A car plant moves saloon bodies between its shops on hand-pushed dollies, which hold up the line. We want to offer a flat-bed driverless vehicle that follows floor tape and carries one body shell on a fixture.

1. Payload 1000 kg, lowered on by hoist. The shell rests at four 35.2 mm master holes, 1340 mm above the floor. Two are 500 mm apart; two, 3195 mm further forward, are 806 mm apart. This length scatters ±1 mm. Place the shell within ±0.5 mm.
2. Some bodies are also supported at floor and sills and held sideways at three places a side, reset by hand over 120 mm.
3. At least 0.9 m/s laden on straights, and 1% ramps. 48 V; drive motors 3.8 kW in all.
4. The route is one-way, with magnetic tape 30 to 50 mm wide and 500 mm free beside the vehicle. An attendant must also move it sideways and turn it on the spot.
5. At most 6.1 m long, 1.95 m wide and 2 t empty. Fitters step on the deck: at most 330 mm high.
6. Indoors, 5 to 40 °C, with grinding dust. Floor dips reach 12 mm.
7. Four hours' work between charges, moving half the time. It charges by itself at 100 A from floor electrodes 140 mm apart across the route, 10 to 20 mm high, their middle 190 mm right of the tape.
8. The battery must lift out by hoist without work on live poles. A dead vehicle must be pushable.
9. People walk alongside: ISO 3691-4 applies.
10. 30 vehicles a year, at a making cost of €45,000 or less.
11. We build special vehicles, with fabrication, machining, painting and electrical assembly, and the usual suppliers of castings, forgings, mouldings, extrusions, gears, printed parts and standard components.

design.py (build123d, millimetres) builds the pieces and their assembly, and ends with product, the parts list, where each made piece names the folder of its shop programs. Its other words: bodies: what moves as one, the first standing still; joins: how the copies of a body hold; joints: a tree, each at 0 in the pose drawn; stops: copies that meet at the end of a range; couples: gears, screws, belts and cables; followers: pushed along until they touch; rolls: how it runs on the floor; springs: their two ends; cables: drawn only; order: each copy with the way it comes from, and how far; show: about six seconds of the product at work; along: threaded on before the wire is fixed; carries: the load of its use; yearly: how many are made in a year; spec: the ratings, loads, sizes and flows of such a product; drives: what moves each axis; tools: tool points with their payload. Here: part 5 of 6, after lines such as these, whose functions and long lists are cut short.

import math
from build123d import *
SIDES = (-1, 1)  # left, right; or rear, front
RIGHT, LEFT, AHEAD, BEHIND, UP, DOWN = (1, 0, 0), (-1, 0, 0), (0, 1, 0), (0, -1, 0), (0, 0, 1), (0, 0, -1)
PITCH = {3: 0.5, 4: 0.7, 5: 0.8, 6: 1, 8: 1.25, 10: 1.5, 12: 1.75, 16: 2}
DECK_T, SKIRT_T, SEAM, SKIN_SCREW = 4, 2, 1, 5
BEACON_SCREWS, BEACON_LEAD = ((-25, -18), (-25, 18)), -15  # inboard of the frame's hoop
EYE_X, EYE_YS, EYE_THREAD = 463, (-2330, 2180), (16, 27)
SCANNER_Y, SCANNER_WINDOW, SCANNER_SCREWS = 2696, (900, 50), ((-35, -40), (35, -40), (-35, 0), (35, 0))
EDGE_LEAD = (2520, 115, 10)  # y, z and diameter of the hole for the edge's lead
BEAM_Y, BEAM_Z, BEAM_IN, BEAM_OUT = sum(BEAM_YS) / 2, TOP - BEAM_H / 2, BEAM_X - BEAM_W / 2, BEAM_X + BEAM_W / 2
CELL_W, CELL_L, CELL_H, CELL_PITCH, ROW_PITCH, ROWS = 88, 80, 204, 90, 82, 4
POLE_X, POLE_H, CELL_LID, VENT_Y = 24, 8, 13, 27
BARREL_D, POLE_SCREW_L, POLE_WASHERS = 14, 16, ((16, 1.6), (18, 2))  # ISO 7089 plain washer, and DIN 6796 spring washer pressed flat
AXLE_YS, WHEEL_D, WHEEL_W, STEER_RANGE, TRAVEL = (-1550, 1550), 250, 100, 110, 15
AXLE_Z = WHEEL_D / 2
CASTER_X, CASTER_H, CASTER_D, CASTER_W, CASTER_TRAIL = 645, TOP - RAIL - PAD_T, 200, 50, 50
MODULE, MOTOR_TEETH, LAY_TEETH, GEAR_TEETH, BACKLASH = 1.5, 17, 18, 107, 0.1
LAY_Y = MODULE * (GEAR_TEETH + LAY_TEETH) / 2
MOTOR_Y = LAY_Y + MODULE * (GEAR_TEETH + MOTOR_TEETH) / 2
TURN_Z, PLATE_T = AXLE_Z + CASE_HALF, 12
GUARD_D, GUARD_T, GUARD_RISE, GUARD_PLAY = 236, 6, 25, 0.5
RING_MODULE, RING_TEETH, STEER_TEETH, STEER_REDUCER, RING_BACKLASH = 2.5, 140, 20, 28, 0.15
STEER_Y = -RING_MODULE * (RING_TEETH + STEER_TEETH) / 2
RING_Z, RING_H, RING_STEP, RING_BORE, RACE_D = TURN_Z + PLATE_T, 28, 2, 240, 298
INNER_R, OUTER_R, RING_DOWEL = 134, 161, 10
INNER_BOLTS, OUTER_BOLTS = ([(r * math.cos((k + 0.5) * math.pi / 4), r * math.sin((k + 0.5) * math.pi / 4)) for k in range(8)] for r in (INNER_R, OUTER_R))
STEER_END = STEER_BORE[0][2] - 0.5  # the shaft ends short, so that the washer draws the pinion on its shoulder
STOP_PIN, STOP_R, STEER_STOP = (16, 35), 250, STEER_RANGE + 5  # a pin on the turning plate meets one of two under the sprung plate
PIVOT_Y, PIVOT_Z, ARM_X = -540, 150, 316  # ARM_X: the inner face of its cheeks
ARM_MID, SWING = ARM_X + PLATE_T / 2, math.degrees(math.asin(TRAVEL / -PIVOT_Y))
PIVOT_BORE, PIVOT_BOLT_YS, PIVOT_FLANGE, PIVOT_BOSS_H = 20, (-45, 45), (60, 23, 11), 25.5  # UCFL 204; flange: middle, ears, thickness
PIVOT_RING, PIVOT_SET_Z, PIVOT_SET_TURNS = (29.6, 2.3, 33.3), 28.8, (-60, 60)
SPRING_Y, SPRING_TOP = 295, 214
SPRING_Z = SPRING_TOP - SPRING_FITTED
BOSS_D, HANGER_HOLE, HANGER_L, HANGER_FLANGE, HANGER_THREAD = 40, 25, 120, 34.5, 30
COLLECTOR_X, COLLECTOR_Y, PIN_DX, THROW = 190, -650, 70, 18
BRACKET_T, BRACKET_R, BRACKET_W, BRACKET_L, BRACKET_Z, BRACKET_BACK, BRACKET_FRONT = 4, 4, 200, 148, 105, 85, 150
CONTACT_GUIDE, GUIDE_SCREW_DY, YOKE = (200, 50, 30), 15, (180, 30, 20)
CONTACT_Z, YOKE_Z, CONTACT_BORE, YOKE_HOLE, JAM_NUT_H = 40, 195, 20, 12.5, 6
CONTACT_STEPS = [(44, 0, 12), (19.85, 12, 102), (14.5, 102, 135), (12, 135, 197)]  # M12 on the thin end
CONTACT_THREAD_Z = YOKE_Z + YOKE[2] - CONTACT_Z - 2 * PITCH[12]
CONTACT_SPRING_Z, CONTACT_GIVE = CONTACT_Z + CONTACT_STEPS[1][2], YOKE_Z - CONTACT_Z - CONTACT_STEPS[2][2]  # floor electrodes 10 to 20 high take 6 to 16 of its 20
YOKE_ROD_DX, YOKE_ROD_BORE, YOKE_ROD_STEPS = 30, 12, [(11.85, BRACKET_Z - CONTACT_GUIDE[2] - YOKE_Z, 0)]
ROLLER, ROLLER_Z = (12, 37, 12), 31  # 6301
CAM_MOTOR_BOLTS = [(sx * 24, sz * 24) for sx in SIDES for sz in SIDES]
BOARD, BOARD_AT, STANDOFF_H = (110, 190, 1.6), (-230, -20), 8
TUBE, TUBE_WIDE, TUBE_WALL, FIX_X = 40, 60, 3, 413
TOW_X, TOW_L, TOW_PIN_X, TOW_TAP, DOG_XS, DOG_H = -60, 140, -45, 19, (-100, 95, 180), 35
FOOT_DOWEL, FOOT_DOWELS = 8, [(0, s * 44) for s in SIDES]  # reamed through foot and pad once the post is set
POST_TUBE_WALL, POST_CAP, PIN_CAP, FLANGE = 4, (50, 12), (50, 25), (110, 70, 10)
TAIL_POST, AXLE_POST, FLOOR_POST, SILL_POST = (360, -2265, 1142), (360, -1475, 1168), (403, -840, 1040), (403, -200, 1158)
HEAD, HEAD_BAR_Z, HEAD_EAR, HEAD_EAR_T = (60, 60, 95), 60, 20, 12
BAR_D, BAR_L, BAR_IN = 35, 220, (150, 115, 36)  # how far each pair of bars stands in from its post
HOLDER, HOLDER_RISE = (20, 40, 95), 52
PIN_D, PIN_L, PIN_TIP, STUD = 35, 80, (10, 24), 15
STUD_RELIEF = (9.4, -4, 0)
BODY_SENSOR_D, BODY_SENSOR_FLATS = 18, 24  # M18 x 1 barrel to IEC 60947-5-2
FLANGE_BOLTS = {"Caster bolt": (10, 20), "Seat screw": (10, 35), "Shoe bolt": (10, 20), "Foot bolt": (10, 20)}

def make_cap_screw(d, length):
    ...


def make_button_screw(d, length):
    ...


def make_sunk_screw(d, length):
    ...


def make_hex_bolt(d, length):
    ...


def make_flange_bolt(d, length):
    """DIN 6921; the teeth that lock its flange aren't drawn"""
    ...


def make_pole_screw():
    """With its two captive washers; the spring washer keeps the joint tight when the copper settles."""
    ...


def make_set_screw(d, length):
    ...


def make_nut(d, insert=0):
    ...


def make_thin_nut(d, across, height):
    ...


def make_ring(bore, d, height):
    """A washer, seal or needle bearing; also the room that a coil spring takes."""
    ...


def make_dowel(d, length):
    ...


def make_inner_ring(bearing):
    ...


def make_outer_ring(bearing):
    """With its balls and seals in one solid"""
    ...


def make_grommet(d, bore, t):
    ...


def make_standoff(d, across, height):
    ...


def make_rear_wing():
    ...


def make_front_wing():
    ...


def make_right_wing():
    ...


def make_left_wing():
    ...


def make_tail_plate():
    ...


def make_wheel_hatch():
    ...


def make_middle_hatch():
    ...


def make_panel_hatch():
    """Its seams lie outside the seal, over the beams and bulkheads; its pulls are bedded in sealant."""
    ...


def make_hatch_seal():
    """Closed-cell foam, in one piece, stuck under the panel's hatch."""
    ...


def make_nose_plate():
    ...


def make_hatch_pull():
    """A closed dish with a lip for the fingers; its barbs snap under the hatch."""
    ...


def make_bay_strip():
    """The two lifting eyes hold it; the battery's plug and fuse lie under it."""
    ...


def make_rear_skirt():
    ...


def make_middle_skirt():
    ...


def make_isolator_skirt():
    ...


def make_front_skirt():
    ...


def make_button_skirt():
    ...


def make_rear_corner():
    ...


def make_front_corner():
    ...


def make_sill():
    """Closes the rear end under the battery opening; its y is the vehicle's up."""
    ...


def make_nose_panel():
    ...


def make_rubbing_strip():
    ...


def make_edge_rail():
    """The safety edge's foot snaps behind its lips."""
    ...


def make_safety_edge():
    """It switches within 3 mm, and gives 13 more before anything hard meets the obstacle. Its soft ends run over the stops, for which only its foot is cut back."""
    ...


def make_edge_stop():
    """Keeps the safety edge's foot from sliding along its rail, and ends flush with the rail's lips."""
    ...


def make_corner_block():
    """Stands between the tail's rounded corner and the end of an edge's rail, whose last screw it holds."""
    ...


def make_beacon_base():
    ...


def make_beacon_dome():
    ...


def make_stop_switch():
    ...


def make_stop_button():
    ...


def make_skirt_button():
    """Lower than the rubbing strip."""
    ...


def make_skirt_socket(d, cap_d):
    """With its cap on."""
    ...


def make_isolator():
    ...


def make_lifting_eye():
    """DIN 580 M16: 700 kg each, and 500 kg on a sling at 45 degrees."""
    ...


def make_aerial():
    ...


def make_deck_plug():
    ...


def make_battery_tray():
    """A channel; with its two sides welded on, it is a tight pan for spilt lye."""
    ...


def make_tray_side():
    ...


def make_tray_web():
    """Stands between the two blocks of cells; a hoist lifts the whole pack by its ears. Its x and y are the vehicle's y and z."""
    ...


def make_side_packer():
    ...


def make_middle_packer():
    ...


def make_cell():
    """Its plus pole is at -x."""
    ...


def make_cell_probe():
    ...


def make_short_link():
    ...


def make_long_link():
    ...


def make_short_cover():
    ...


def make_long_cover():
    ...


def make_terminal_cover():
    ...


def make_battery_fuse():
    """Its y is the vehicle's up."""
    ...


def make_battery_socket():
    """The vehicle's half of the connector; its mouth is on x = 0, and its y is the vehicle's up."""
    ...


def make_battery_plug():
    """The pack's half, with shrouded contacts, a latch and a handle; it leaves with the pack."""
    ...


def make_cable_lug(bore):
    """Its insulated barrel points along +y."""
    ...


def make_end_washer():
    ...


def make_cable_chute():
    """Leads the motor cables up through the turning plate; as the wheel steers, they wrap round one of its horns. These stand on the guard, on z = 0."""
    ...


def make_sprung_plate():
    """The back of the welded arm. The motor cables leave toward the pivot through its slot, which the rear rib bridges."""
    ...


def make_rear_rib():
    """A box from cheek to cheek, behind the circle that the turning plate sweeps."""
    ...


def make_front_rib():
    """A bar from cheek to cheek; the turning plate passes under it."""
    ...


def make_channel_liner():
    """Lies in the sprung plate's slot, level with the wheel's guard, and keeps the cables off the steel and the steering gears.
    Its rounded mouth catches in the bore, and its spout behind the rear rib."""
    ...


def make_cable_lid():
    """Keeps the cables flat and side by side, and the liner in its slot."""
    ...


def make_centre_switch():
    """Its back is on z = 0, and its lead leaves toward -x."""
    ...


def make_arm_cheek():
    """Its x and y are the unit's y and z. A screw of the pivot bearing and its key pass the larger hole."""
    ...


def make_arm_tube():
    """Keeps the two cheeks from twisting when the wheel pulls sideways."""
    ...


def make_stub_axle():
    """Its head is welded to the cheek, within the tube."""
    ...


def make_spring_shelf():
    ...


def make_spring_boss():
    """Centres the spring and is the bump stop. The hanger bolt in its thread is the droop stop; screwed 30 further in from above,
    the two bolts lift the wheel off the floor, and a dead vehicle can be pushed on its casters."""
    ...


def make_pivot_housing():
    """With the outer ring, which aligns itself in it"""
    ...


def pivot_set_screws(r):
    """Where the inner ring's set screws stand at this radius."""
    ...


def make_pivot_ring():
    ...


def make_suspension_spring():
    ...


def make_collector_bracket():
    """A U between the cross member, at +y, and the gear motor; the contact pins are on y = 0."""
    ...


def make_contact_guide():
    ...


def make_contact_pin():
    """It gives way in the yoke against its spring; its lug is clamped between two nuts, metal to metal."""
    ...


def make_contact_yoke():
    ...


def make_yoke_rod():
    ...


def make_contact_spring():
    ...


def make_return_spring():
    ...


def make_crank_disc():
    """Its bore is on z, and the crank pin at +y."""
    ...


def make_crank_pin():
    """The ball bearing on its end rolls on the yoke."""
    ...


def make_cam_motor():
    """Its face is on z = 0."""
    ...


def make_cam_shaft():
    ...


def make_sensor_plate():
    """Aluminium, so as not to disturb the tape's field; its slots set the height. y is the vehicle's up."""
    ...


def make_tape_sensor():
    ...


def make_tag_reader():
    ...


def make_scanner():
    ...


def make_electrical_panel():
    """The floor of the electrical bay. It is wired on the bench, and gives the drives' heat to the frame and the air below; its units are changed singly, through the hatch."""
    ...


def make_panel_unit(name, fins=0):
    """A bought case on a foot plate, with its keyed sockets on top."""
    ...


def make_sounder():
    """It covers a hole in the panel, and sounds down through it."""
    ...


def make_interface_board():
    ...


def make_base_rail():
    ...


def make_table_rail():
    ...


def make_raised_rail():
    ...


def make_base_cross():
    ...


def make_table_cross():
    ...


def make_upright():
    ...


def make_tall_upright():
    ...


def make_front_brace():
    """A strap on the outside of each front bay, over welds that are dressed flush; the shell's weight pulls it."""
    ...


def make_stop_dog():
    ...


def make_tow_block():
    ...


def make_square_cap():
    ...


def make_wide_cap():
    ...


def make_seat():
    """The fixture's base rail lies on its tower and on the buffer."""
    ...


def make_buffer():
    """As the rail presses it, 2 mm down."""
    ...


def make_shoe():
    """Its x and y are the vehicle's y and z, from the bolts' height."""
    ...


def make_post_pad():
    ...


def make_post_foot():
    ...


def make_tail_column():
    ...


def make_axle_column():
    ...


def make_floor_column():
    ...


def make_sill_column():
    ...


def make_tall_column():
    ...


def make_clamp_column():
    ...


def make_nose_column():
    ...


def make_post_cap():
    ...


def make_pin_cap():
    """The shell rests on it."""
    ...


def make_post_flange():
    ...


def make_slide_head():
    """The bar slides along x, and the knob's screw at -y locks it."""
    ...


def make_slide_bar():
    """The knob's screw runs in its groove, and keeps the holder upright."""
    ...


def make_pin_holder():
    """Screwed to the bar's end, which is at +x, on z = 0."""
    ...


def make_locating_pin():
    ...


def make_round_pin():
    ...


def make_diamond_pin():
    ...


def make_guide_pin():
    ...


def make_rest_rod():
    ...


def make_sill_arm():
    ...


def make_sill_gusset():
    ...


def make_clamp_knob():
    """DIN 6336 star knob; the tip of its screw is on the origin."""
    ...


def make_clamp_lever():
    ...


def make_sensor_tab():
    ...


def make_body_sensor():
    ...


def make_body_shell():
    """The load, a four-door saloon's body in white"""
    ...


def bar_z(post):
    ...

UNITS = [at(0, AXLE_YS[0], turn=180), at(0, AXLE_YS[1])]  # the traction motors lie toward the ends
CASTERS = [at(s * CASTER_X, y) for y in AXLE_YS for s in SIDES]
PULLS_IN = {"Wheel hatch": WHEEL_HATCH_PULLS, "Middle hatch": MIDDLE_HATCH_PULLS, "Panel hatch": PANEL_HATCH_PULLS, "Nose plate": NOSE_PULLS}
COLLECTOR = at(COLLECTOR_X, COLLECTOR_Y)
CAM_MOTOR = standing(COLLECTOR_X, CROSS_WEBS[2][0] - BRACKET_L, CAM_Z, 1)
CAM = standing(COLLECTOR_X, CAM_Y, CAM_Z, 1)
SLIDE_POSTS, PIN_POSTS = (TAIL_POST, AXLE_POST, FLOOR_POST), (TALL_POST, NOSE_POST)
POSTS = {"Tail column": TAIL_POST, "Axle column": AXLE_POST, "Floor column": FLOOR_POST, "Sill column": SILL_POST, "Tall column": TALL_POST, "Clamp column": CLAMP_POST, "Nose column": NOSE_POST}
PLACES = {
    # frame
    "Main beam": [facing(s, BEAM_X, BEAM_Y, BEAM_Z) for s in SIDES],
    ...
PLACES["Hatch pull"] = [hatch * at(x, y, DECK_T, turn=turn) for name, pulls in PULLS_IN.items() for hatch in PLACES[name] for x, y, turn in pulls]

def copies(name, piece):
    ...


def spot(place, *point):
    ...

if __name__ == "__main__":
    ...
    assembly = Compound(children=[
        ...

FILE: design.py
        *copies("Cable chute", make_cable_chute()),  # Cable chute
        *copies("Chute screw", make_sunk_screw(4, 16)),  # Chute screw
        *copies("Sprung plate", make_sprung_plate()),  # Sprung plate
        *copies("Sprung screw", make_sunk_screw(8, 25)),  # Sprung screw
        *copies("Outer dowel", make_dowel(RING_DOWEL, 20)),  # Outer dowel
        *copies("Fixed stop", make_dowel(*STOP_PIN)),  # Fixed stop
        *copies("Arm cheek", make_arm_cheek()),  # Arm cheek
        *copies("Arm tube", make_arm_tube()),  # Arm tube
        *copies("Rear rib", make_rear_rib()),  # Rear rib
        *copies("Front rib", make_front_rib()),  # Front rib
        *copies("Channel liner", make_channel_liner()),  # Channel liner
        *copies("Cable lid", make_cable_lid()),  # Cable lid
        *copies("Lid screw", make_button_screw(4, 8)),  # Lid screw
        *copies("Centre switch", make_centre_switch()),  # Centre switch
        *copies("Centre switch screw", make_cap_screw(4, 25)),  # Centre switch screw
        *copies("Stub axle", make_stub_axle()),  # Stub axle
        *copies("Spring shelf", make_spring_shelf()),  # Spring shelf
        *copies("Spring boss", make_spring_boss()),  # Spring boss
        *copies("Suspension spring", make_suspension_spring()),  # Suspension spring
        *copies("Hanger bolt", make_flange_bolt(16, HANGER_L)),  # Hanger bolt
        *copies("Pivot housing", make_pivot_housing()),  # Pivot housing
        *copies("Pivot ring", make_pivot_ring()),  # Pivot ring
        *copies("Pivot set screw", make_set_screw(6, 5)),  # Pivot set screw
        *copies("Pivot screw", make_cap_screw(10, 25)),  # Pivot screw
        *copies("Collector bracket", make_collector_bracket()),  # Collector bracket
        *copies("Bracket screw", make_cap_screw(8, 20)),  # Bracket screw
        *copies("Bracket nut", make_nut(8, 2.4)),  # Bracket nut
        *copies("Contact guide", make_contact_guide()),  # Contact guide
        *copies("Contact guide screw", make_cap_screw(8, 25)),  # Contact guide screw
        *copies("Contact pin", make_contact_pin()),  # Contact pin
        *copies("Contact spring", make_contact_spring()),  # Contact spring
        *copies("Return spring", make_return_spring()),  # Return spring
        *copies("Yoke rod", make_yoke_rod()),  # Yoke rod
        *copies("Yoke screw", make_sunk_screw(6, 30)),  # Yoke screw
        *copies("Contact yoke", make_contact_yoke()),  # Contact yoke
        *copies("Jam nut", make_thin_nut(12, 18, JAM_NUT_H)),  # Jam nut
        *copies("Contact lug", make_cable_lug(13)),  # Contact lug
        *copies("Contact nut", make_nut(12)),  # Contact nut
        *copies("Cam motor", make_cam_motor()),  # Cam motor
        *copies("Cam shaft", make_cam_shaft()),  # Cam shaft
        *copies("Cam motor screw", make_cap_screw(5, 12)),  # Cam motor screw
        *copies("Crank disc", make_crank_disc()),  # Crank disc
        *copies("Cam set screw", make_set_screw(6, 20)),  # Cam set screw
        *copies("Crank pin", make_crank_pin()),  # Crank pin
        *copies("Roller inner ring", make_inner_ring(ROLLER)),  # Roller inner ring
        *copies("Roller outer ring", make_outer_ring(ROLLER)),  # Roller outer ring
        *copies("Sensor plate", make_sensor_plate()),  # Sensor plate
        *copies("Sensor plate screw", make_cap_screw(8, 20)),  # Sensor plate screw
        *copies("Sensor plate nut", make_nut(8, 2.4)),  # Sensor plate nut
        *copies("Tape sensor", make_tape_sensor()),  # Tape sensor
        *copies("Tape sensor screw", make_cap_screw(5, 30)),  # Tape sensor screw
        *copies("Tag reader", make_tag_reader()),  # Tag reader
        *copies("Tag reader screw", make_cap_screw(5, 50)),  # Tag reader screw
        *copies("Scanner", make_scanner()),  # Scanner
        *copies("Scanner screw", make_cap_screw(5, 12)),  # Scanner screw
        *copies("Electrical panel", make_electrical_panel()),  # Electrical panel
        *copies("Panel screw", make_cap_screw(6, 12)),  # Panel screw
        *copies("Traction drive", make_panel_unit("Traction drive", fins=5)),  # Traction drive
        *copies("Steering drive", make_panel_unit("Steering drive", fins=3)),  # Steering drive
        *copies("Fuse holder", make_panel_unit("Fuse holder")),  # Fuse holder
        *copies("Main contactor", make_panel_unit("Main contactor")),  # Main contactor
        *copies("Precharge relay", make_panel_unit("Precharge relay")),  # Precharge relay
        *copies("Charge contactor", make_panel_unit("Charge contactor")),  # Charge contactor
        *copies("Socket contactor", make_panel_unit("Socket contactor")),  # Socket contactor
        *copies("Branch fuses", make_panel_unit("Branch fuses")),  # Branch fuses
        *copies("Distribution block", make_panel_unit("Distribution block")),  # Distribution block
        *copies("Battery monitor", make_panel_unit("Battery monitor")),  # Battery monitor
        *copies("Converter", make_panel_unit("Converter", fins=3)),  # Converter
        *copies("Computer", make_panel_unit("Computer", fins=4)),  # Computer
        *copies("Safety controller", make_panel_unit("Safety controller")),  # Safety controller
        *copies("Radio", make_panel_unit("Radio")),  # Radio
        *copies("Sounder", make_sounder()),  # Sounder
        *copies("Unit screw", make_cap_screw(4, 8)),  # Unit screw
        *copies("Standoff", make_standoff(3, 5.5, STANDOFF_H)),  # Standoff
        *copies("Interface board", make_interface_board()),  # Interface board
        *copies("Board screw", make_cap_screw(3, 6)),  # Board screw
        *copies("Battery tray", make_battery_tray()),  # Battery tray
        *copies("Tray side", make_tray_side()),  # Tray side
        *copies("Tray web", make_tray_web()),  # Tray web
        *copies("Side packer", make_side_packer()),  # Side packer
        *copies("Middle packer", make_middle_packer()),  # Middle packer
        *copies("Cell", make_cell()),  # Cell
        *copies("Cell probe", make_cell_probe()),  # Cell probe
        *copies("Short link", make_short_link()),  # Short link
        *copies("Long link", make_long_link()),  # Long link
        *copies("Battery lug", make_cable_lug(8.4)),  # Battery lug
        *copies("Pole screw", make_pole_screw()),  # Pole screw
        *copies("Short cover", make_short_cover()),  # Short cover
        *copies("Long cover", make_long_cover()),  # Long cover
        *copies("Terminal cover", make_terminal_cover()),  # Terminal cover
        *copies("Battery fuse", make_battery_fuse()),  # Battery fuse
        *copies("Fuse screw", make_cap_screw(4, 8)),  # Fuse screw
        *copies("Battery socket", make_battery_socket()),  # Battery socket
        *copies("Battery socket screw", make_cap_screw(6, 35)),  # Battery socket screw
        *copies("Battery plug", make_battery_plug()),  # Battery plug
        *copies("Rear skirt", make_rear_skirt()),  # Rear skirt
        *copies("Middle skirt", make_middle_skirt()),  # Middle skirt
        *copies("Isolator skirt", make_isolator_skirt()),  # Isolator skirt
        *copies("Button skirt", make_button_skirt()),  # Button skirt
        *copies("Front skirt", make_front_skirt()),  # Front skirt
        *copies("Rear corner", make_rear_corner()),  # Rear corner
        *copies("Front corner", make_front_corner()),  # Front corner
        *copies("Sill", make_sill()),  # Sill
        *copies("Nose panel", make_nose_panel()),  # Nose panel
        *copies("End screw", make_button_screw(5, 8)),  # End screw
        *copies("Side screw", make_button_screw(5, 8)),  # Side screw
        *copies("Skirt washer", make_ring(8.4, 16, 1.6)),  # Skirt washer
        *copies("Skirt bolt", make_hex_bolt(8, 16)),  # Skirt bolt
        *copies("Rubbing strip", make_rubbing_strip()),  # Rubbing strip
        *copies("Strip screw", make_sunk_screw(5, 20)),  # Strip screw
        *copies("Edge rail", make_edge_rail()),  # Edge rail
        *copies("Edge screw", make_button_screw(5, 10)),  # Edge screw
        *copies("Safety edge", make_safety_edge()),  # Safety edge
        *copies("Edge stop", make_edge_stop()),  # Edge stop
        *copies("Edge stop screw", make_sunk_screw(5, 20)),  # Edge stop screw
        *copies("Corner block", make_corner_block()),  # Corner block
        *copies("Edge grommet", make_grommet(EDGE_LEAD[2], 5, SKIRT_T)),  # Edge grommet
        *copies("Skirt button", make_skirt_button()),  # Skirt button
        *copies("Pendant socket", make_skirt_socket(22, 25)),  # Pendant socket
        *copies("Button nut", make_thin_nut(22, 27, 7)),  # Button nut
        *copies("Charge socket", make_skirt_socket(40, 48)),  # Charge socket
        *copies("Charge socket nut", make_thin_nut(40, 46, 7)),  # Charge socket nut
        *copies("Isolator", make_isolator()),  # Isolator
        *copies("Isolator screw", make_button_screw(4, 16)),  # Isolator screw
        *copies("Isolator nut", make_nut(4, 1.8)),  # Isolator nut
        *copies("Rear wing", make_rear_wing()),  # Rear wing
        *copies("Left wing", make_left_wing()),  # Left wing
        *copies("Right wing", make_right_wing()),  # Right wing
        *copies("Front wing", make_front_wing()),  # Front wing
        *copies("Tail plate", make_tail_plate()),  # Tail plate
        *copies("Wheel hatch", make_wheel_hatch()),  # Wheel hatch
        *copies("Middle hatch", make_middle_hatch()),  # Middle hatch
        *copies("Panel hatch", make_panel_hatch()),  # Panel hatch
        *copies("Hatch seal", make_hatch_seal()),  # Hatch seal
        *copies("Panel hatch screw", make_button_screw(5, 12)),  # Panel hatch screw
        *copies("Nose plate", make_nose_plate()),  # Nose plate
        *copies("Hatch pull", make_hatch_pull()),  # Hatch pull
        *copies("Bay strip", make_bay_strip()),  # Bay strip
        *copies("Deck screw", make_button_screw(5, 10)),  # Deck screw
        *copies("Lifting eye", make_lifting_eye()),  # Lifting eye
        *copies("Beacon base", make_beacon_base()),  # Beacon base
        *copies("Beacon dome", make_beacon_dome()),  # Beacon dome
        *copies("Beacon screw", make_cap_screw(4, 12)),  # Beacon screw
        *copies("Stop switch", make_stop_switch()),  # Stop switch
        *copies("Stop button", make_stop_button()),  # Stop button
        *copies("Stop nut", make_thin_nut(22, 27, 7)),  # Stop nut
        *copies("Aerial", make_aerial()),  # Aerial
        *copies("Deck plug", make_deck_plug()),  # Deck plug
        *copies("Socket nut", make_thin_nut(12, 17, 4)),  # Socket nut
        *copies("Seat", make_seat()),  # Seat
        *copies("Seat screw", make_flange_bolt(*FLANGE_BOLTS["Seat screw"])),  # Seat screw
        *copies("Buffer", make_buffer()),  # Buffer
        *copies("Shoe", make_shoe()),  # Shoe
        *copies("Shoe bolt", make_flange_bolt(*FLANGE_BOLTS["Shoe bolt"])),  # Shoe bolt
        *copies("Base rail", make_base_rail()),  # Base rail
        *copies("Base cross", make_base_cross()),  # Base cross
        *copies("Upright", make_upright()),  # Upright
        *copies("Tall upright", make_tall_upright()),  # Tall upright
        *copies("Table rail", make_table_rail()),  # Table rail
        *copies("Table cross", make_table_cross()),  # Table cross
        *copies("Raised rail", make_raised_rail()),  # Raised rail
        *copies("Square cap", make_square_cap()),  # Square cap
        *copies("Wide cap", make_wide_cap()),  # Wide cap
        *copies("Tow block", make_tow_block()),  # Tow block
        *copies("Stop dog", make_stop_dog()),  # Stop dog
        *copies("Front brace", make_front_brace()),  # Front brace
        *copies("Sensor tab", make_sensor_tab()),  # Sensor tab
        *copies("Body sensor", make_body_sensor()),  # Body sensor
        *copies("Sensor nut", make_thin_nut(BODY_SENSOR_D, BODY_SENSOR_FLATS, 4)),  # Sensor nut
        *copies("Post pad", make_post_pad()),  # Post pad
        *copies("Post foot", make_post_foot()),  # Post foot
        *copies("Foot bolt", make_flange_bolt(*FLANGE_BOLTS["Foot bolt"])),  # Foot bolt
        *copies("Foot dowel", make_dowel(FOOT_DOWEL, 20)),  # Foot dowel
        *copies("Tail column", make_tail_column()),  # Tail column
        *copies("Axle column", make_axle_column()),  # Axle column
        *copies("Floor column", make_floor_column()),  # Floor column
        *copies("Sill column", make_sill_column()),  # Sill column
        *copies("Tall column", make_tall_column()),  # Tall column
        *copies("Clamp column", make_clamp_column()),  # Clamp column
        *copies("Nose column", make_nose_column()),  # Nose column
        *copies("Post flange", make_post_flange()),  # Post flange
        *copies("Pin cap", make_pin_cap()),  # Pin cap
        *copies("Post cap", make_post_cap()),  # Post cap
        *copies("Sill arm", make_sill_arm()),  # Sill arm
        *copies("Sill gusset", make_sill_gusset()),  # Sill gusset
        *copies("Slide head", make_slide_head()),  # Slide head
        *copies("Head screw", make_cap_screw(8, 20)),  # Head screw
        *copies("Slide bar", make_slide_bar()),  # Slide bar
        *copies("Pin holder", make_pin_holder()),  # Pin holder
        *copies("Holder screw", make_sunk_screw(10, 35)),  # Holder screw
        *copies("Bar washer", make_end_washer()),  # Bar washer
        *copies("Bar screw", make_cap_screw(10, 20)),  # Bar screw
        *copies("Clamp knob", make_clamp_knob()),  # Clamp knob
        *copies("Locating pin", make_locating_pin()),  # Locating pin
        *copies("Round pin", make_round_pin()),  # Round pin
        *copies("Diamond pin", make_diamond_pin()),  # Diamond pin
        *copies("Guide pin", make_guide_pin()),  # Guide pin
        *copies("Rest rod", make_rest_rod()),  # Rest rod
        *copies("Clamp lever", make_clamp_lever()),  # Clamp lever
        *copies("Body shell", make_body_shell()),  # Body shell
    ])


def every(*names):
    return [f"{name}-{k + 1}" for name in names for k in range(len(PLACES[name]))]


def share(k, parts, *names):
    """The k-th of so many equal shares of each piece's copies: those of one unit, caster or side."""
    return [copy for name in names for copy in every(name)[k * len(PLACES[name]) // parts:(k + 1) * len(PLACES[name]) // parts]]


def to_nearest(name, other, how="weld", count=1):
    """Joins each copy of a piece to the nearest copies of another."""
    near = lambda place: sorted(range(len(PLACES[other])), key=lambda k: (PLACES[other][k].position - place.position).length)[:count]
    return [[copy, f"{other}-{k + 1}", how] for copy, place in zip(every(name), PLACES[name]) for k in near(place)]


def to_side(name, other, which=slice(None)):
    """Welds each copy of a piece to the copy of another on its side of the vehicle."""
    return [[copy, f"{other}-{1 + (place.position.X > 0)}", "weld"] for copy, place in list(zip(every(name), PLACES[name]))[which]]


def across(name, other, which=slice(None)):
    return [[copy, rail, "weld"] for copy in every(name)[which] for rail in every(other)]


def put(copies, way=UP, travel=400):
    """One step; a piece's name stands for all its copies."""
    return {"put": every(copies) if isinstance(copies, str) else copies, "from": list(way), "travel": travel}


def from_sides(name, travel=100, way=1):
    """Each copy from its own side of the vehicle, or with way -1 from the middle."""
    sides = {s: [copy for copy, place in zip(every(name), PLACES[name]) if place.position.X * s > 0] for s in SIDES}
    return [put(copies, (s * way, 0, 0), travel) for s, copies in sides.items() if copies]


def along_own(name, travel=60, sign=1):
    """Each copy along its own z: screws, knobs and grommets."""
    ways = {}
    for copy, place in zip(every(name), PLACES[name]):
        ways.setdefault(tuple(round(sign * v, 3) + 0 for v in place.z_axis.direction), []).append(copy)
    return [put(copies, way, travel) for way, copies in ways.items()]


def group(name, steps, way=UP, travel=400):
    return [{"group": name, "steps": steps}, put(["@" + name], way, travel)]


def made(material, finish, *names):
    return {name: {"folder": name.lower().replace(" ", "_"), "material": material, "finish": finish} for name in names}


def bought(what, finish, material, **grams):
    """The pieces of one bought unit, each with its mass."""
    return {name.replace("_", " "): {"bought": what, "finish": finish, "material": material, "grams": mass} for name, mass in grams.items()}


def thread(d, start, end, male=False, pitch=None):
    return {"male": male, "d": d, "pitch": pitch or PITCH[d], "from": list(start), "to": list(end)}


def taps(d, points, z0, z1):
    return [thread(d, (x, y, z0), (x, y, z1)) for x, y in points]


ORANGE, BLACK, GREY = "#f0a014 paint", "black paint", "dark grey paint"
S235, S355, SHEET, ALUMINIUM = "mild steel S235", "structural steel S355", "steel DC01", "aluminium 6061-T6"
TRACTION_MOTOR = "servo motor 48 V 1.5 kW 5 N m 3000 rpm, 110 frame, keyed shaft 19 x 40, with 24 V 8 N m spring brake and incremental safety encoder"
STEERING_MOTOR = "servo gear motor 48 V 400 W 1.27 N m 3000 rpm, with planetary reducer 28:1 and multi-turn absolute safety encoder"
DRIVE_WHEEL = "drive wheel 250 x 100, polyurethane vulcanised on an iron centre, bore 60, six holes on 100, 1500 kg"
# Screws in metal that have no nylon nut and no serrated flange are set with medium threadlocker.
STANDARD = {
    "ISO10511 M4": ["Isolator nut"], "ISO7040 M8": ["Bracket nut", "Sensor plate nut"], "ISO4032 M12": ["Contact nut"], "ISO4035 M12": ["Jam nut"], "ISO7089 M8": ["Skirt washer"], "ISO4017 M8x16": ["Skirt bolt"],
    "ISO2338 6x20": ["Cover dowel", "Plate dowel"], "ISO2338 8x20": ["Foot dowel"], "ISO2338 10x20": ["Inner dowel", "Outer dowel"], "ISO2338 16x35": ["Turning stop", "Fixed stop"],
    "ISO4026 M6x5": ["Pivot set screw"], "ISO4026 M6x6": ["Pinion set screw"], "ISO4026 M6x20": ["Cam set screw"],
    "ISO10642 M4x12": ["Guard screw"], "ISO10642 M4x16": ["Chute screw"], "ISO10642 M5x20": ["Strip screw", "Edge stop screw"], "ISO10642 M6x30": ["Yoke screw"], "ISO10642 M8x25": ["Plate screw", "Sprung screw"],
    "ISO10642 M10x35": ["Holder screw"],
    "ISO4762 M3x6": ["Board screw"], "ISO4762 M4x8": ["Unit screw", "Fuse screw", "Saddle screw"], "ISO4762 M4x12": ["Beacon screw"], "ISO4762 M4x25": ["Centre switch screw"], "ISO4762 M6x35": ["Battery socket screw"],
    "ISO4762 M5x12": ["Cam motor screw", "Scanner screw"], "ISO4762 M5x30": ["Tape sensor screw"],
    "ISO4762 M5x50": ["Tag reader screw"], "ISO4762 M6x12": ["Panel screw"], "ISO4762 M6x25": ["Reducer screw"], "ISO4762 M6x30": ["Cover screw"], "ISO4762 M8x20": ["Head screw", "Bracket screw", "Sensor plate screw"],
    "ISO4762 M8x25": ["Motor screw", "Contact guide screw"], "ISO4762 M8x30": ["Ring screw"], "ISO4762 M10x20": ["Bar screw"], "ISO4762 M10x25": ["Axle screw", "Wheel screw", "Pivot screw"],
    "ISO7380 M4x8": ["Lid screw"], "ISO7380 M4x16": ["Isolator screw"], "ISO7380 M5x8": ["End screw", "Side screw"], "ISO7380 M5x10": ["Edge screw", "Deck screw"], "ISO7380 M5x12": ["Panel hatch screw"], "ISO7380 M8x16": ["Pinion screw"],
}
pieces = {
    **made(S355, ORANGE, "Main beam", "End beam"),
    **made(S235, ORANGE, "Beam cap", "Cross member", "Top rail", "Low rail", "End hoop", "Half hoop", "Outrigger", "Skirt post", "Middle post", "End post", "Bay cheek", "Tray ledge"),
    **made(S235, ORANGE, "Caster pad", "Caster gusset", "Pivot pad", "Spring bracket", "Spring cup", "Seat pad", "Eye block", "Panel ledge", "Hatch ledge", "Scanner shelf"),
    **made(S235, ORANGE, "Rear bulkhead", "Front bulkhead", "Panel sill", "Switch plate"),
    **made(S235, ORANGE, "Rear wing", "Left wing", "Right wing", "Front wing", "Tail plate", "Wheel hatch", "Middle hatch", "Panel hatch", "Nose plate", "Bay strip"),
    **made("foam", "black rubber", "Hatch seal"),
    **made(SHEET, ORANGE, "Rear skirt", "Middle skirt", "Isolator skirt", "Button skirt", "Front skirt", "Rear corner", "Front corner", "Sill", "Nose panel"),
    **made("rubber EPDM", "#2c2c2a rubber", "Rubbing strip"),
    **made("aluminium 6063-T6", "aluminium", "Edge rail"),
    **made("PVC", "black plastic", "Edge stop"),
    **made(S235, BLACK, "Battery tray", "Tray side", "Tray web"),
    **made("PVC", "dark grey plastic", "Side packer", "Middle packer", "Conduit"),
    **made("copper", "nickel", "Short link", "Long link"),
    **made("TPE", "#e8780f plastic", "Short cover", "Long cover", "Terminal cover"),
    **made(ALUMINIUM, "aluminium", "Gear case", "Gear cover", "Wheel cheek", "Corner block"),
    **made("case-hardening steel 16MnCr5", "steel", "Final gear", "First gear", "Layshaft", "Motor pinion", "Steering pinion"),
    **made("alloy steel 42CrMo4", "steel", "Axle", "Crank pin"),
    **made(S355, "zinc steel", "Wheel hub", "Turning plate"),
    **made(S355, BLACK, "Sprung plate", "Arm cheek", "Arm tube", "Rear rib", "Front rib", "Stub axle", "Spring shelf", "Spring boss"),
    **made(S235, "zinc steel", "Collector bracket", "Yoke rod"),
    **{name: {"folder": "end_washer", "material": S235, "finish": "blackened steel"} for name in ("Axle washer", "Bar washer")},
    **made("spring steel", "blue paint", "Suspension spring"),
    **made("stainless steel 304", "steel", "Return spring", "Contact spring"),
    **made("acetal (POM)", "white plastic", "Contact guide", "Contact yoke", "Wheel guard", "Cable lid"),
    **made("PA12", "white plastic", "Cable chute", "Channel liner"),
    **made("brass C360", "brass", "Contact pin"),
    **made("steel C45", "blackened steel", "Crank disc"),
    **made("aluminium 5052-H32", "aluminium", "Sensor plate", "Electrical panel"),
    **made("FR4", "green plastic", "Interface board"),
    **made(S235, ORANGE, "Base rail", "Base cross", "Upright", "Tall upright", "Table rail", "Table cross", "Raised rail", "Square cap", "Wide cap", "Tow block", "Stop dog", "Front brace", "Sensor tab", "Shoe", "Post pad"),
    **made(S235, BLACK, "Seat", "Post foot", *POSTS, "Post flange", "Pin cap", "Post cap", "Sill arm", "Sill gusset"),
    **made(S235, "blackened steel", "Slide head", "Slide bar", "Pin holder", "Rest rod"),
    **made("steel C45", "blackened steel", "Locating pin", "Round pin", "Diamond pin", "Guide pin"),
    **{name: {"bought": size} for size, names in STANDARD.items() for name in names},
    **{name: {"bought": f"serrated flange bolt DIN 6921 M{d} x {length}", "finish": "zinc steel", "material": "steel", "grams": round(0.0062 * d * d * (length + 2.2 * d)),
              "threads": [thread(d, (0, 0, 0), (0, 0, -length), True)]} for name, (d, length) in FLANGE_BOLTS.items()},
    **bought("open grommet 10 x 5 for 2 mm sheet", "black rubber", "rubber EPDM", Edge_grommet=1),
    **bought("open grommet 50 x 42 for 5 mm plate", "black rubber", "rubber EPDM", Grommet=9),
    **bought("swivel caster 200 x 50, polyurethane on iron, 900 kg", "zinc steel", "steel", Caster_plate=1400, Caster_fork=2300, Caster_wheel=4200),
    **bought("deep-groove ball bearing 6207-2RS C3 35 x 72 x 17", "steel", "steel", Main_outer_ring=200, Main_inner_ring=90),
    **bought("deep-groove ball bearing 6206-2RS C3 30 x 62 x 16", "steel", "steel", Cheek_outer_ring=135, Cheek_inner_ring=65),
    **bought("deep-groove ball bearing 6203-2RS C3 17 x 40 x 12", "steel", "steel", Lay_outer_ring=45, Lay_inner_ring=20),
    **bought("deep-groove ball bearing 6301-2RS 12 x 37 x 12", "steel", "steel", Roller_outer_ring=42, Roller_inner_ring=18),
    **bought("drawn-cup needle bearing HK 1612 16 x 22 x 12", "steel", "steel", Needle_bearing=12),
    **bought("self-aligning flange bearing UCFL 204, bore 20, two holes at 90", GREY, "cast iron", Pivot_housing=390, Pivot_ring=90),
    **bought(f"flange bolt DIN 6921 M16 x {HANGER_L}, fully threaded, with a locking patch", "zinc steel", "steel", Hanger_bolt=215),
    **bought("radial shaft seal DIN 3760 42 x 62 x 7", "black rubber", "rubber NBR", Axle_seal=18),
    **bought("parallel key DIN 6885 A 10 x 8 x 70", "steel", "steel", Hub_key=43),
    **bought("parallel key DIN 6885 A 10 x 8 x 25", "steel", "steel", Final_key=14),
    **bought("parallel key DIN 6885 A 6 x 6 x 14", "steel", "steel", First_key=4),
    **bought("parallel key DIN 6885 A 6 x 6 x 22", "steel", "steel", Steering_key=6, Motor_key=6),
    **bought("cable tie saddle for an M4 screw", "black plastic", "PA6", Cable_saddle=2),
    **bought("snap-in flush pull for a cut-out of 110 x 44", "#f0a014 plastic", "PA6", Hatch_pull=25),
    **bought("wide washer ISO 7093 8.4 x 24 x 2", "zinc steel", "steel", Pinion_washer=6),
    **bought(DRIVE_WHEEL, "#1f6b4a plastic", "polyurethane", Tyre=2200),
    **bought(DRIVE_WHEEL, GREY, "cast iron", Wheel_rim=6500),
    **bought(TRACTION_MOTOR, BLACK, "steel", Traction_stator=5200, Traction_rotor=2300, Traction_brake=1900, Traction_encoder=300),
    **bought(STEERING_MOTOR, BLACK, "steel", Steering_reducer=1300, Steering_output=800, Steering_stator=1300, Steering_rotor=450, Steering_encoder=120),
    **bought("sealed four-point slewing bearing 240 x 355 x 30, outer gear module 2.5 x 140, hardened, two dowel holes in each ring", "steel", "steel", Slewing_ring=5200, Ring_gear=5500),
    **bought("worm gear motor 24 V 20 W 5 N m 15 rpm, with a position switch", "aluminium", "steel", Cam_motor=900, Cam_shaft=80),
    **bought("insulated cable lug 25 mm2 M12", "red plastic", "copper", Contact_lug=20),
    **bought("insulated cable lug 35 mm2 M8", "#e8780f plastic", "copper", Battery_lug=22),
    **bought("magnetic tape sensor, 16 points, 24 V", "blue plastic", "ABS", Tape_sensor=300),
    **bought("RFID tag reader 24 V", "black plastic", "ABS", Tag_reader=400),
    **bought("safety laser scanner 24 V 4 W, with warning and protective fields that two-channel inputs select", "yellow plastic", "PC", Scanner=900),
    **bought("inductive safety switch 24 V, PL d, two outputs, range 4, with lead", "yellow plastic", "PA6", Centre_switch=70),
    **bought("servo drive 48 V, 40 A rated, 80 A peak, CAN, with safe torque off, safe stop, speed and direction", BLACK, "aluminium", Traction_drive=1500),
    **bought("servo drive 48 V, 12 A rated, 25 A peak, CAN, with safe torque off and safe position", BLACK, "aluminium", Steering_drive=600),
    **bought("battery fuse 200 A 80 V in a sealed, ignition-protected holder", "black plastic", "PA6", Battery_fuse=300),
    **bought("keyed battery connector 48 V 175 A, 2 poles and 2 auxiliary contacts: socket", "blue plastic", "PC", Battery_socket=220),
    **bought("keyed battery connector 48 V 175 A, 2 poles and 2 auxiliary contacts: plug with latch and handle", "blue plastic", "PC", Battery_plug=240),
    **bought(f"hexagon screw M8 x {POLE_SCREW_L}, stainless A4-70, with captive conical spring washer and plain washer", "steel", "stainless steel 316", Pole_screw=16),
    **bought("fuse holder 80 V with 160 A fuse, and taps fused 125 A, 63 A, 15 A, 5 A and 1 A", "black plastic", "PA6", Fuse_holder=450),
    **bought("fuse block 80 V 250 A with fuses 2 x 63 A, 2 x 20 A and 5 A", "black plastic", "PA6", Branch_fuses=450),
    **bought("precharge relay 48 V with 22 ohm 50 W resistor, 24 V coil", "aluminium", "aluminium", Precharge_relay=180),
    **bought("battery monitor 48 V with 300 A shunt, RS-485 and an alarm contact", "blue plastic", "PA6", Battery_monitor=300),
    **bought("cell temperature probe, NTC 10 k, self-adhesive", "black plastic", "PA6", Cell_probe=6),
    **bought("DC contactor 48 V 250 A, 24 V coil, with mirror contact", "grey plastic", "PA6", Main_contactor=1200),
    **bought("DC contactor 48 V 125 A, 24 V coil", "grey plastic", "PA6", Charge_contactor=500),
    **bought("DC contactor 48 V 80 A, 24 V coil, with a tap fused 15 A", "grey plastic", "PA6", Socket_contactor=450),
    **bought("power distribution block 250 A, 8 ways", "grey plastic", "PA6", Distribution_block=400),
    **bought("DC-DC converter 48 V to 24 V 12 A, with two diode-coupled inputs", "aluminium", "aluminium", Converter=700),
    **bought("embedded RISC computer 24 V 10 W, CAN and RS-485", GREY, "aluminium", Computer=1100),
    **bought("modular two-channel safety controller 24 V, PL d, with speed monitoring, monitored reset and contactor feedback", "yellow plastic", "PA6", Safety_controller=1150),
    **bought("radio modem 24 V 2 W", "blue paint", "aluminium", Radio=250),
    **bought("sounder 24 V 1 W", "black plastic", "ABS", Sounder=120),
    **bought("hexagon stand-off M3 x 8, male and female", "brass", "brass", Standoff=2),
    **bought("hexagon stand-off M4 x 25, male and female", "brass", "brass", Guard_standoff=9),
    **bought("vented nickel-cadmium cell 1.2 V 120 Ah", "#8b9aa3 plastic", "PA6", Cell=3600),
    **bought("safety edge 28 x 22, 5320 long, with soft ends, lead and end resistor", "#1c1c1a rubber", "rubber EPDM", Safety_edge=1890),
    **bought("push button 22 mm, 24 V", "#2a1612 plastic", "PA6", Skirt_button=45),
    **bought("ring nut M22 x 1.5", "black plastic", "PA6", Button_nut=3, Stop_nut=3),
    **bought("pendant socket 22 mm, 12 poles, 24 V, with bridging cap", "black plastic", "PA6", Pendant_socket=50),

    **bought("charging socket 40 mm, 48 V 63 A, 2 poles and 4 pilot contacts, with bridging cap", "black plastic", "PA6", Charge_socket=160),
    **bought("ring nut M40 x 1.5", "black plastic", "PA6", Charge_socket_nut=8),
    **bought("battery isolator switch 48 V 250 A", "red plastic", "PA6", Isolator=380),
    **bought("eye bolt DIN 580 M16", ORANGE, "steel", Lifting_eye=280),
    **bought("LED dome beacon 24 V 3 W", "#e0500a plastic", "PC", Beacon_dome=70, Beacon_base=110),
    **bought("emergency stop button 22 mm, 40 mm head, two contacts", "#c8282d plastic", "PA6", Stop_button=20, Stop_switch=55),
    **bought("stub aerial 2.4 GHz, M12 mount", "black plastic", "ABS", Aerial=40),
    **bought("M12 panel socket with its plug", "#2a1612 plastic", "PA6", Deck_plug=35),
    **bought("thin nut M12 x 1", "nickel", "brass", Socket_nut=4),
    **bought("thin nut M18 x 1", "nickel", "brass", Sensor_nut=8),
    **bought("polyurethane buffer 50 x 50 with M10 stud", "#8e1218 plastic", "steel", Buffer=150),
    **bought("star knob DIN 6336 with M10 screw", "black plastic", "steel", Clamp_knob=45),
    **bought("clamping lever with M12 stud", "#8e1218 plastic", "steel", Clamp_lever=160),
    **bought("diffuse light sensor M18, 24 V, PNP, range 1000 on white", "nickel", "brass", Body_sensor=60),
    **bought("saloon body in white", "#5d655a paint", "steel", Body_shell=330000),
}
pieces["Body shell"]["prop"] = True
for name in ("End screw", "Side screw", "Strip screw", "Edge screw", "Edge stop screw", "Deck screw", "Panel hatch screw", "Isolator screw"):
    pieces[name]["finish"] = "zinc steel"
for name, finish in {"Beacon base": "#4a1c0c plastic", "Stop switch": "#4c4c46 plastic", "Caster wheel": "#8e1218 plastic", "Traction rotor": "steel", "Steering rotor": "steel", "Steering output": "steel", "Steering reducer": "aluminium", "Pivot ring": "steel", "Traction brake": "zinc steel"}.items():
    pieces[name]["finish"] = finish
for name, threads in {
    "Hanger bolt": [thread(16, (0, 0, 0), (0, 0, -HANGER_L), True)], "Contact pin": [thread(12, (0, 0, CONTACT_STEPS[-1][2]), (0, 0, CONTACT_THREAD_Z), True)],
    "Pivot ring": [thread(6, a.position, b.position) for a, b in zip(pivot_set_screws(PIVOT_RING[0] / 2), pivot_set_screws(PIVOT_BORE / 2))],
    "Steering output": taps(8, [(0, 0)], STEER_END, STEER_END - 19), "Ring gear": taps(8, OUTER_BOLTS, RING_STEP + RING_H, RING_STEP + RING_H - 18),
    "Cam motor": taps(5, CAM_MOTOR_BOLTS, 0, -12), "Scanner": taps(5, SCANNER_SCREWS, 0, 10), "Beacon base": taps(4, BEACON_SCREWS, 0, 12),
    "Pole screw": [thread(8, (0, 0, 0), (0, 0, sum(t for _, t in POLE_WASHERS) - POLE_SCREW_L), True)],
    "Cell": taps(8, [(s * POLE_X, 0) for s in SIDES], CELL_H + POLE_H, CELL_H + POLE_H - 13),
    **{name: [thread(d, (0, 0, 0), (0, 0, 1 - 2 * d), True), thread(d, (0, 0, h), (0, 0, h - 2 * d))] for name, d, h in (("Standoff", 3, STANDOFF_H), ("Guard standoff", 4, GUARD_RISE))},
    **{name: [thread(d, (0, 0, 0), (0, 0, z), True, pitch)] for name, d, z, pitch in (
        ("Skirt button", 22, -20, 1.5), ("Stop switch", 22, -20, 1.5), ("Aerial", 12, -18, 1), ("Deck plug", 12, -18, 1), ("Lifting eye", EYE_THREAD[0], -EYE_THREAD[1], None), ("Buffer", 10, -16, None),
        ("Pendant socket", 22, -20, 1.5), ("Charge socket", 40, -20, 1.5), ("Clamp knob", 10, 24, None), ("Clamp lever", 12, -STUD, None), ("Body sensor", BODY_SENSOR_D, -40, 1))},
    **{name: [thread(d, (0, 0, 0), (0, 0, z), False, pitch)] for name, d, z, pitch in (("Button nut", 22, 7, 1.5), ("Stop nut", 22, 7, 1.5), ("Charge socket nut", 40, 7, 1.5), ("Socket nut", 12, 4, 1), ("Sensor nut", BODY_SENSOR_D, 4, 1))},
    **{name: [thread(12, (0, 0, STUD_RELIEF[1]), (0, 0, -STUD), True)] for name in ("Locating pin", "Rest rod")},
    "Post cap": taps(12, [(0, 0)], POST_CAP[1], 0),
    "Pin holder": [thread(12, (-HOLDER[0], 0, HOLDER_RISE), (0, 0, HOLDER_RISE))],
    "Slide head": [*taps(12, [(0, 0)], HEAD[2], HEAD_BAR_Z + BAR_D / 2), thread(10, (0, -HEAD[1] / 2, HEAD_BAR_Z), (0, -BAR_D / 2, HEAD_BAR_Z))],
    "Tow block": taps(12, [(TOW_PIN_X, 0)], TUBE / 2, TUBE / 2 - TOW_TAP),
}.items():
    pieces[name]["threads"] = threads

bodies, joints, couples, drives, stops, springs, unit_steps = {"frame": ["Main beam-1"]}, [], [], [], [], [], []
for k, (name, unit) in enumerate(zip(("rear", "front"), UNITS)):
    of = lambda *names: share(k, 2, *names)
    one = lambda piece: of(piece)[0]
    outer, inner = (SIDES[k], 0, 0), (-SIDES[k], 0, 0)  # the gearbox's side of the wheel, and the cheek's
    bodies |= {
        f"{name} carrier": of("Sprung plate", "Sprung screw", "Ring gear", "Outer dowel", "Fixed stop", "Arm cheek", "Arm tube", "Stub axle", "Spring shelf", "Spring boss", "Hanger bolt", "Pivot ring", "Pivot set screw",
                              "Rear rib", "Front rib", "Channel liner", "Cable lid", "Lid screw", "Centre switch", "Centre switch screw"),
        f"{name} turntable": of("Turning plate", "Plate dowel", "Plate screw", "Slewing ring", "Ring screw", "Gear case", "Gear cover", "Cover dowel", "Cover screw", "Wheel cheek", "Main outer ring", "Cheek outer ring", "Lay outer ring",
                                "Axle seal", "Traction stator", "Traction brake", "Traction encoder", "Motor screw", "Steering reducer", "Steering stator", "Steering encoder", "Reducer screw",
                                "Guard standoff", "Wheel guard", "Guard screw", "Cable chute", "Chute screw", "Needle bearing", "Inner dowel", "Turning stop", "Cable saddle", "Saddle screw"),
        f"{name} wheel": of("Axle", "Main inner ring", "Cheek inner ring", "Axle washer", "Axle screw", "Hub key", "Wheel hub", "Wheel rim", "Tyre", "Wheel screw", "Final key", "Final gear"),
        f"{name} layshaft": of("Layshaft", "First key", "First gear", "Lay inner ring"),
        f"{name} traction rotor": of("Traction rotor", "Motor pinion", "Motor key", "Pinion set screw"),
        f"{name} steering pinion": of("Steering output", "Steering key", "Steering pinion", "Pinion washer", "Pinion screw"),
        f"{name} steering rotor": of("Steering rotor")}
    hinge = lambda moves, point, axis: {"name": f"{name} {moves}", "type": "hinge", "on": f"{name} turntable", "moves": f"{name} {moves}", "at": spot(unit, *point), "axis": axis}
    joints += [
        {"name": f"{name} suspension", "type": "hinge", "on": "frame", "moves": f"{name} carrier", "at": spot(unit, BEAM_IN - 30, PIVOT_Y, PIVOT_Z), "axis": outer, "range": [-SWING, SWING],
         "holds_by": "load"},  # the springs press the wheel down, and the floor holds it at 0
        {"name": f"{name} steering", "type": "hinge", "on": f"{name} carrier", "moves": f"{name} turntable", "at": spot(unit, 0, 0, RING_Z + 15), "axis": UP, "range": [-STEER_RANGE, STEER_RANGE]},
        hinge("wheel", (0, 0, AXLE_Z), LEFT), hinge("layshaft", (100, LAY_Y, AXLE_Z), LEFT), hinge("traction rotor", (0, MOTOR_Y, AXLE_Z), LEFT),
        hinge("steering pinion", (0, STEER_Y, TURN_Z), UP), hinge("steering rotor", (0, STEER_Y, TURN_Z - 120), UP)]
    couples += [
        {"follows": f"{name} layshaft", "drive": f"{name} wheel", "ratio": -GEAR_TEETH / LAY_TEETH, "between": [one("Layshaft"), one("Final gear")]},
        {"follows": f"{name} traction rotor", "drive": f"{name} layshaft", "ratio": -GEAR_TEETH / MOTOR_TEETH, "between": [one("Motor pinion"), one("First gear")]},
        {"follows": f"{name} steering pinion", "drive": f"{name} steering", "ratio": RING_TEETH / STEER_TEETH, "between": [one("Steering pinion"), one("Ring gear")]},
        {"follows": f"{name} steering rotor", "drive": f"{name} steering pinion", "ratio": STEER_REDUCER, "between": [one("Steering rotor"), one("Steering output")], "unit": True}]
    drives += [  # 5 N m x 37.4 and 1.27 N m x 196, less the gears' losses; twice that at the drives' peak current
        {"joint": f"{name} wheel", "by": [one("Traction stator"), one("Traction rotor")], "rated": 175, "peak": 350, "speed": 480, "brake": True},
        {"joint": f"{name} steering", "by": [one("Steering stator"), one("Steering rotor")], "rated": 220, "peak": 440, "speed": 91, "brake": False}]
    stops += [{"joint": f"{name} suspension", "at": end, "between": [one(piece), one("Spring bracket")]} for end, piece in ((-SWING, "Hanger bolt"), (SWING, "Spring boss"))]
    springs += [{"copy": copy, "from": [f"{name} carrier", spot(unit, s * ARM_MID, SPRING_Y, SPRING_Z)], "to": ["frame", spot(unit, s * ARM_MID, SPRING_Y, SPRING_TOP)]} for copy, s in zip(of("Suspension spring"), SIDES)]
    endward, midward = (0, SIDES[k], 0), (0, -SIDES[k], 0)
    both = lambda *names: [list(side) for side in zip(*(of(piece) for piece in names))]  # the copies on the cheek's side, and on the gearbox's
    lay_bearings = both("Lay outer ring", "Lay inner ring")
    arm_steps = group(f"{name} arm", [
        put(of("Arm tube")), *(step for n, way in enumerate((inner, outer)) for step in group(f"{name} arm side {n + 1}", [
            put([of("Arm cheek")[n]]), put([of("Stub axle")[n]], (outer, inner)[n], 60), put([of("Spring shelf")[n]], DOWN, 40), put([of("Spring boss")[n]], UP, 40)], way, 40)),
        put(of("Rear rib", "Front rib"), UP, 80), put(of("Sprung plate"), UP, 40), put(of("Fixed stop"), DOWN, 60),
        put(of("Centre switch"), endward, 40), put(of("Centre switch screw"), endward, 40)], UP, 60)
    unit_steps += group(f"{name} drive unit", [
        put(of("Gear case")), put(of("Axle seal"), inner, 30),
        *group(f"{name} gear set", [  # each bearing is pressed on by its inner ring; then both shafts slide into the case, in mesh
            put(of("Axle")), put(of("Main outer ring", "Main inner ring"), outer, 60), put(of("Final key"), midward, 30), put(of("Final gear"), outer, 40),
            *group(f"{name} layshaft", [put(of("Layshaft")), put(of("First key"), endward, 30), put(of("First gear"), outer, 50), put(lay_bearings[0], inner, 30), put(lay_bearings[1], outer, 30)], endward, 120)], outer, 230),
        *group(f"{name} traction motor", [put(of("Traction stator", "Traction rotor", "Traction brake", "Traction encoder")), put(of("Motor key"), endward, 30), put(of("Motor pinion"), outer, 50), put(of("Pinion set screw"), midward, 30)], inner, 220),
        put(of("Motor screw"), inner, 260), put(of("Cover dowel"), outer, 40),
        *group(f"{name} gear cover", [put(of("Gear cover")), put(of("Needle bearing"), inner, 30)], outer, 40), put(of("Cover screw"), outer, 50),
        put(of("Hub key"), midward, 120),
        *group(f"{name} wheel", [put(of("Wheel rim", "Tyre")), put(of("Wheel hub"), outer, 130), put(of("Wheel screw"), inner, 90)], inner, 280),
        put(of("Wheel cheek"), inner, 180), put(of("Cheek outer ring", "Cheek inner ring"), inner, 160), put(of("Axle washer"), inner, 150), put(of("Axle screw"), inner, 170),
        *group(f"{name} turning plate", [put(of("Turning plate")), put(of("Plate dowel"), DOWN, 40), put(of("Turning stop"), UP, 60),
                                         put(of("Cable saddle"), DOWN, 30), put(of("Saddle screw"), DOWN, 30)], UP, 60), put(of("Plate screw"), UP, 60),
        *group(f"{name} slewing bearing", [put(of("Slewing ring", "Ring gear")), put(of("Inner dowel"), DOWN, 40), put(of("Outer dowel"), UP, 40)], UP, 50),
        *(put(of(piece), UP, 60) for piece in ("Ring screw", "Guard standoff", "Wheel guard", "Guard screw", "Cable chute", "Chute screw")),
        *group(f"{name} steering motor", [put(of("Steering reducer", "Steering output", "Steering stator", "Steering rotor", "Steering encoder")), put(of("Steering key"), outer, 50),
                                          *(put(of(piece), UP, 70) for piece in ("Steering pinion", "Pinion washer", "Pinion screw"))], DOWN, 280), put(of("Reducer screw"), DOWN, 200),
        *arm_steps, *(put(of(piece), UP, 50) for piece in ("Sprung screw", "Channel liner", "Cable lid", "Lid screw")), put(of("Suspension spring"), UP, 130),
        *(put(bearing, way, 50) for bearing, way in zip(both("Pivot housing", "Pivot ring"), (inner, outer)))], DOWN, 300)
for k, caster in enumerate(CASTERS):
    name = f"caster {k + 1}"
    bodies |= {f"{name} fork": [f"Caster fork-{k + 1}"], f"{name} wheel": [f"Caster wheel-{k + 1}"]}
    joints += [{"name": f"{name} swivel", "type": "hinge", "on": "frame", "moves": f"{name} fork", "at": spot(caster, 0, 0, CASTER_H - 23), "axis": UP},
               {"name": f"{name} wheel", "type": "hinge", "on": f"{name} fork", "moves": f"{name} wheel", "at": spot(caster, 0, -CASTER_TRAIL, CASTER_D / 2), "axis": LEFT}]
bodies |= {"cam": every("Cam shaft", "Crank disc", "Cam set screw", "Crank pin", "Roller inner ring"), "roller": every("Roller outer ring"), "collector": every("Contact yoke", "Yoke rod", "Yoke screw")}
joints += [{"name": "charging cam", "type": "hinge", "on": "frame", "moves": "cam", "at": spot(CAM_MOTOR, 0, 0, -15), "axis": AHEAD},
           {"name": "roller", "type": "hinge", "on": "cam", "moves": "roller", "at": spot(CAM, 0, THROW, ROLLER_Z + ROLLER[2] / 2), "axis": AHEAD},
           {"name": "contacts", "type": "slide", "on": "frame", "moves": "collector", "at": spot(COLLECTOR, YOKE_ROD_DX, 0, BRACKET_Z - 12), "axis": UP, "range": [-2 * THROW, 0]}]
drives += [{"joint": "charging cam", "by": ["Cam motor-1", "Cam shaft-1"], "rated": 5, "peak": 10, "speed": 90, "brake": False}]  # on a 20 mm electrode, springs and friction ask 3.8 N m
for k, side in enumerate(SIDES):
    name, pin, rod = f"contact {k + 1}", lambda z: spot(COLLECTOR, side * PIN_DX, 0, z), lambda z: spot(COLLECTOR, side * YOKE_ROD_DX, 0, z)
    bodies[name] = share(k, 2, "Contact pin", "Jam nut", "Contact lug", "Contact nut")
    joints += [{"name": name, "type": "slide", "on": "collector", "moves": name, "at": pin(YOKE_Z + YOKE[2] / 2), "axis": UP, "range": [0, CONTACT_GIVE]}]
    stops += [{"joint": name, "at": end, "between": [f"{piece}-{k + 1}", "Contact yoke-1"]} for end, piece in ((0, "Jam nut"), (CONTACT_GIVE, "Contact pin"))]
    springs += [{"copy": f"Return spring-{k + 1}", "from": ["frame", rod(BRACKET_Z)], "to": ["collector", rod(YOKE_Z)]},
                {"copy": f"Contact spring-{k + 1}", "from": [name, pin(CONTACT_SPRING_Z)], "to": ["collector", pin(YOKE_Z)]}]
for k, (post, inward, side) in enumerate((post, inward, side) for post, inward in zip(SLIDE_POSTS, BAR_IN) for side in SIDES):
    bar, knob, head, handled = f"pin bar {k + 1}", f"knob {k + 1}", f"Slide head-{k + 1}", post is FLOOR_POST
    outer_end = [f"Pin holder-{k + 3}", f"Holder screw-{k + 3}"] if handled else [f"Bar washer-{k + 1}", f"Bar screw-{k + 1}"]
    bodies |= {bar: [*(f"{name}-{k + 1}" for name in ("Slide bar", "Pin holder", "Holder screw", "Locating pin")), *outer_end], knob: [f"Clamp knob-{k + 1}"]}
    stroke = [HEAD[0] / 2 - inward, BAR_L - inward - (FLANGE[0] if handled else HEAD[0]) / 2]
    middle = (side * post[0], post[1], bar_z(post))
    joints += [{"name": knob, "type": "screw", "on": "frame", "moves": knob, "at": middle, "axis": BEHIND, "pitch": PITCH[10], "range": [0, 12 * 360], "comes_out": True},
               {"name": bar, "type": "slide", "on": "frame", "moves": bar, "at": middle, "axis": (-side, 0, 0), "range": stroke, "after": {knob: 180}, "holds_by": [f"Clamp knob-{k + 1}", f"Slide bar-{k + 1}"]}]
    stops += [{"joint": bar, "at": stroke[0], "between": [f"Pin holder-{k + 1}", head]}, {"joint": bar, "at": stroke[1], "between": [outer_end[0], f"Post flange-{k + 1}" if handled else head]}]

joins = [
    # frame: MIG fillet welds
    *across("End beam", "Main beam"), *across("End beam", "Top rail"), *to_nearest("Beam cap", "End beam"),
    *(join for name in ("Cross member", "Rear bulkhead", "Front bulkhead", "Panel sill") for join in across(name, "Main beam")),
    *([sill, other, "weld"] for sill, bulkhead in zip(every("Panel sill"), every("Rear bulkhead", "Front bulkhead")) for other in (bulkhead, *every("Panel ledge"))),
    *(["Switch plate-1", rail, "weld"] for rail in ("Top rail-2", "Low rail-2")),
    *to_side("Outrigger", "Main beam"), *to_side("Outrigger", "Top rail"),
    *(join for post in ("Skirt post", "Middle post") for rail in ("Top rail", "Low rail") for join in to_side(post, rail)),
    *across("End hoop", "Low rail", slice(2)), *across("End hoop", "Top rail", slice(2, 3)),
    *([f"Half hoop-{k}", f"{other}-{k}", "weld"] for k in (1, 2) for other in ("Top rail", "Bay cheek")),
    *([cheek, other, "weld"] for cheek in every("Bay cheek") for other in ("End beam-1", "End hoop-1")),
    *([post, hoop, "weld"] for k in range(4) for post in share(k, 4, "End post") for hoop in (("End hoop-1", f"Half hoop-{k + 1}") if k < 2 else ("End hoop-2", "End hoop-3"))),
    *(join for pad in ("Caster pad", "Pivot pad", "Spring bracket", "Seat pad", "Panel ledge", "Hatch ledge") for join in to_nearest(pad, "Main beam")), *to_nearest("Caster pad", "Outrigger", count=2),
    *to_nearest("Caster gusset", "Caster pad"), *to_side("Caster gusset", "Main beam"),
    *to_nearest("Spring bracket", "Cross member"), *to_nearest("Spring cup", "Spring bracket"), *to_side("Tray ledge", "Bay cheek"),
    *to_nearest("Eye block", "End beam"), *to_side("Eye block", "Bay cheek", slice(2)), ["Scanner shelf-1", "End hoop-2", "weld"], *to_nearest("Conduit", "End beam", "glue"),
    # swing arms: MIG fillet welds
    *to_nearest("Arm cheek", "Sprung plate"), *to_nearest("Arm cheek", "Arm tube"), *to_nearest("Stub axle", "Arm cheek"), *to_nearest("Spring shelf", "Arm cheek"), *to_nearest("Spring boss", "Spring shelf"),
    *(join for rib in ("Rear rib", "Front rib") for join in (*to_nearest(rib, "Sprung plate"), *to_nearest(rib, "Arm cheek", count=2))),
    # drive units
    *to_nearest("Axle seal", "Gear case", "press"), *to_nearest("Needle bearing", "Gear cover", "press"),
    *to_nearest("Main outer ring", "Gear case", "glue"), *to_nearest("Cheek outer ring", "Wheel cheek", "glue"),  # medium-strength retaining compound: they don't creep, and can be drawn
    *(join for name in ("Main inner ring", "Cheek inner ring", "Final gear") for join in to_nearest(name, "Axle", "press")),
    *to_nearest("Lay inner ring", "Layshaft", "press"), *to_nearest("First gear", "Layshaft", "press"),
    *to_nearest("Cover dowel", "Gear case", "press"), *(join for name in ("Plate dowel", "Turning stop") for join in to_nearest(name, "Turning plate", "press")),
    *to_nearest("Inner dowel", "Slewing ring", "press"), *to_nearest("Outer dowel", "Ring gear", "press"), *to_nearest("Fixed stop", "Sprung plate", "press"),
    ["Crank pin-1", "Crank disc-1", "press"], ["Roller inner ring-1", "Crank pin-1", "press"],
    # battery and skin
    *across("Tray side", "Battery tray"), *across("Tray web", "Battery tray"), *(["Battery tray-1", copy, "rests"] for copy in every("Tray ledge")),
    *to_nearest("Cell", "Battery tray", "rests"), *to_nearest("Side packer", "Tray side", "glue"), *to_nearest("Middle packer", "Tray web", "glue"), *to_nearest("Cell probe", "Cell", "glue"),
    *([pull, hatch, "snap"] for pull, hatch in zip(every("Hatch pull"), (hatch for name, pulls in PULLS_IN.items() for hatch in every(name) for _ in pulls))), ["Hatch seal-1", "Panel hatch-1", "glue"],
    *to_nearest("Short cover", "Short link", "snap"), *to_nearest("Long cover", "Long link", "snap"), *to_nearest("Terminal cover", "Short link", "snap"), *to_nearest("Safety edge", "Edge rail", "snap"),
    ["Battery plug-1", "Battery socket-1", "snap"],
    # fixture: MIG fillet welds
    *across("Base cross", "Base rail", slice(7)), ["Base cross-8", "Tall upright-1", "weld"], ["Base cross-8", "Tall upright-2", "weld"],
    *to_side("Upright", "Base rail", slice(8)), *to_side("Upright", "Table rail", slice(8)), *([f"Upright-{k}", rail, "weld"] for k in (9, 10) for rail in ("Base cross-5", "Table cross-5")),
    *to_side("Tall upright", "Base rail"), *to_side("Tall upright", "Raised rail"), *to_side("Tall upright", "Table rail", slice(2)),
    *across("Table cross", "Table rail", slice(5)), *across("Table cross", "Raised rail", slice(5, 7)),
    *to_side("Square cap", "Base rail"), *to_side("Wide cap", "Table rail", slice(2)), *to_side("Wide cap", "Raised rail", slice(2, 6)), *to_side("Shoe", "Base rail"), *to_side("Front brace", "Base rail"), *to_side("Front brace", "Tall upright"),
    *([copy, "Base cross-7", "weld"] for copy in every("Tow block", "Stop dog")), ["Sensor tab-1", "Table rail-1", "weld"],
    *to_nearest("Post pad", "Table cross"), *to_side("Post pad", "Table rail", slice(8)), *to_side("Post pad", "Raised rail", slice(10, 14)),
    *(join for name in POSTS for join in to_nearest(name, "Post foot")),
    *([top, column, "weld"] for top, column in zip(every("Post flange", "Pin cap", "Post cap", "Sill arm"), every("Tail column", "Axle column", "Floor column", "Tall column", "Nose column", "Clamp column", "Sill column"))),
    *to_nearest("Sill gusset", "Sill arm"), *to_nearest("Sill gusset", "Sill column"),
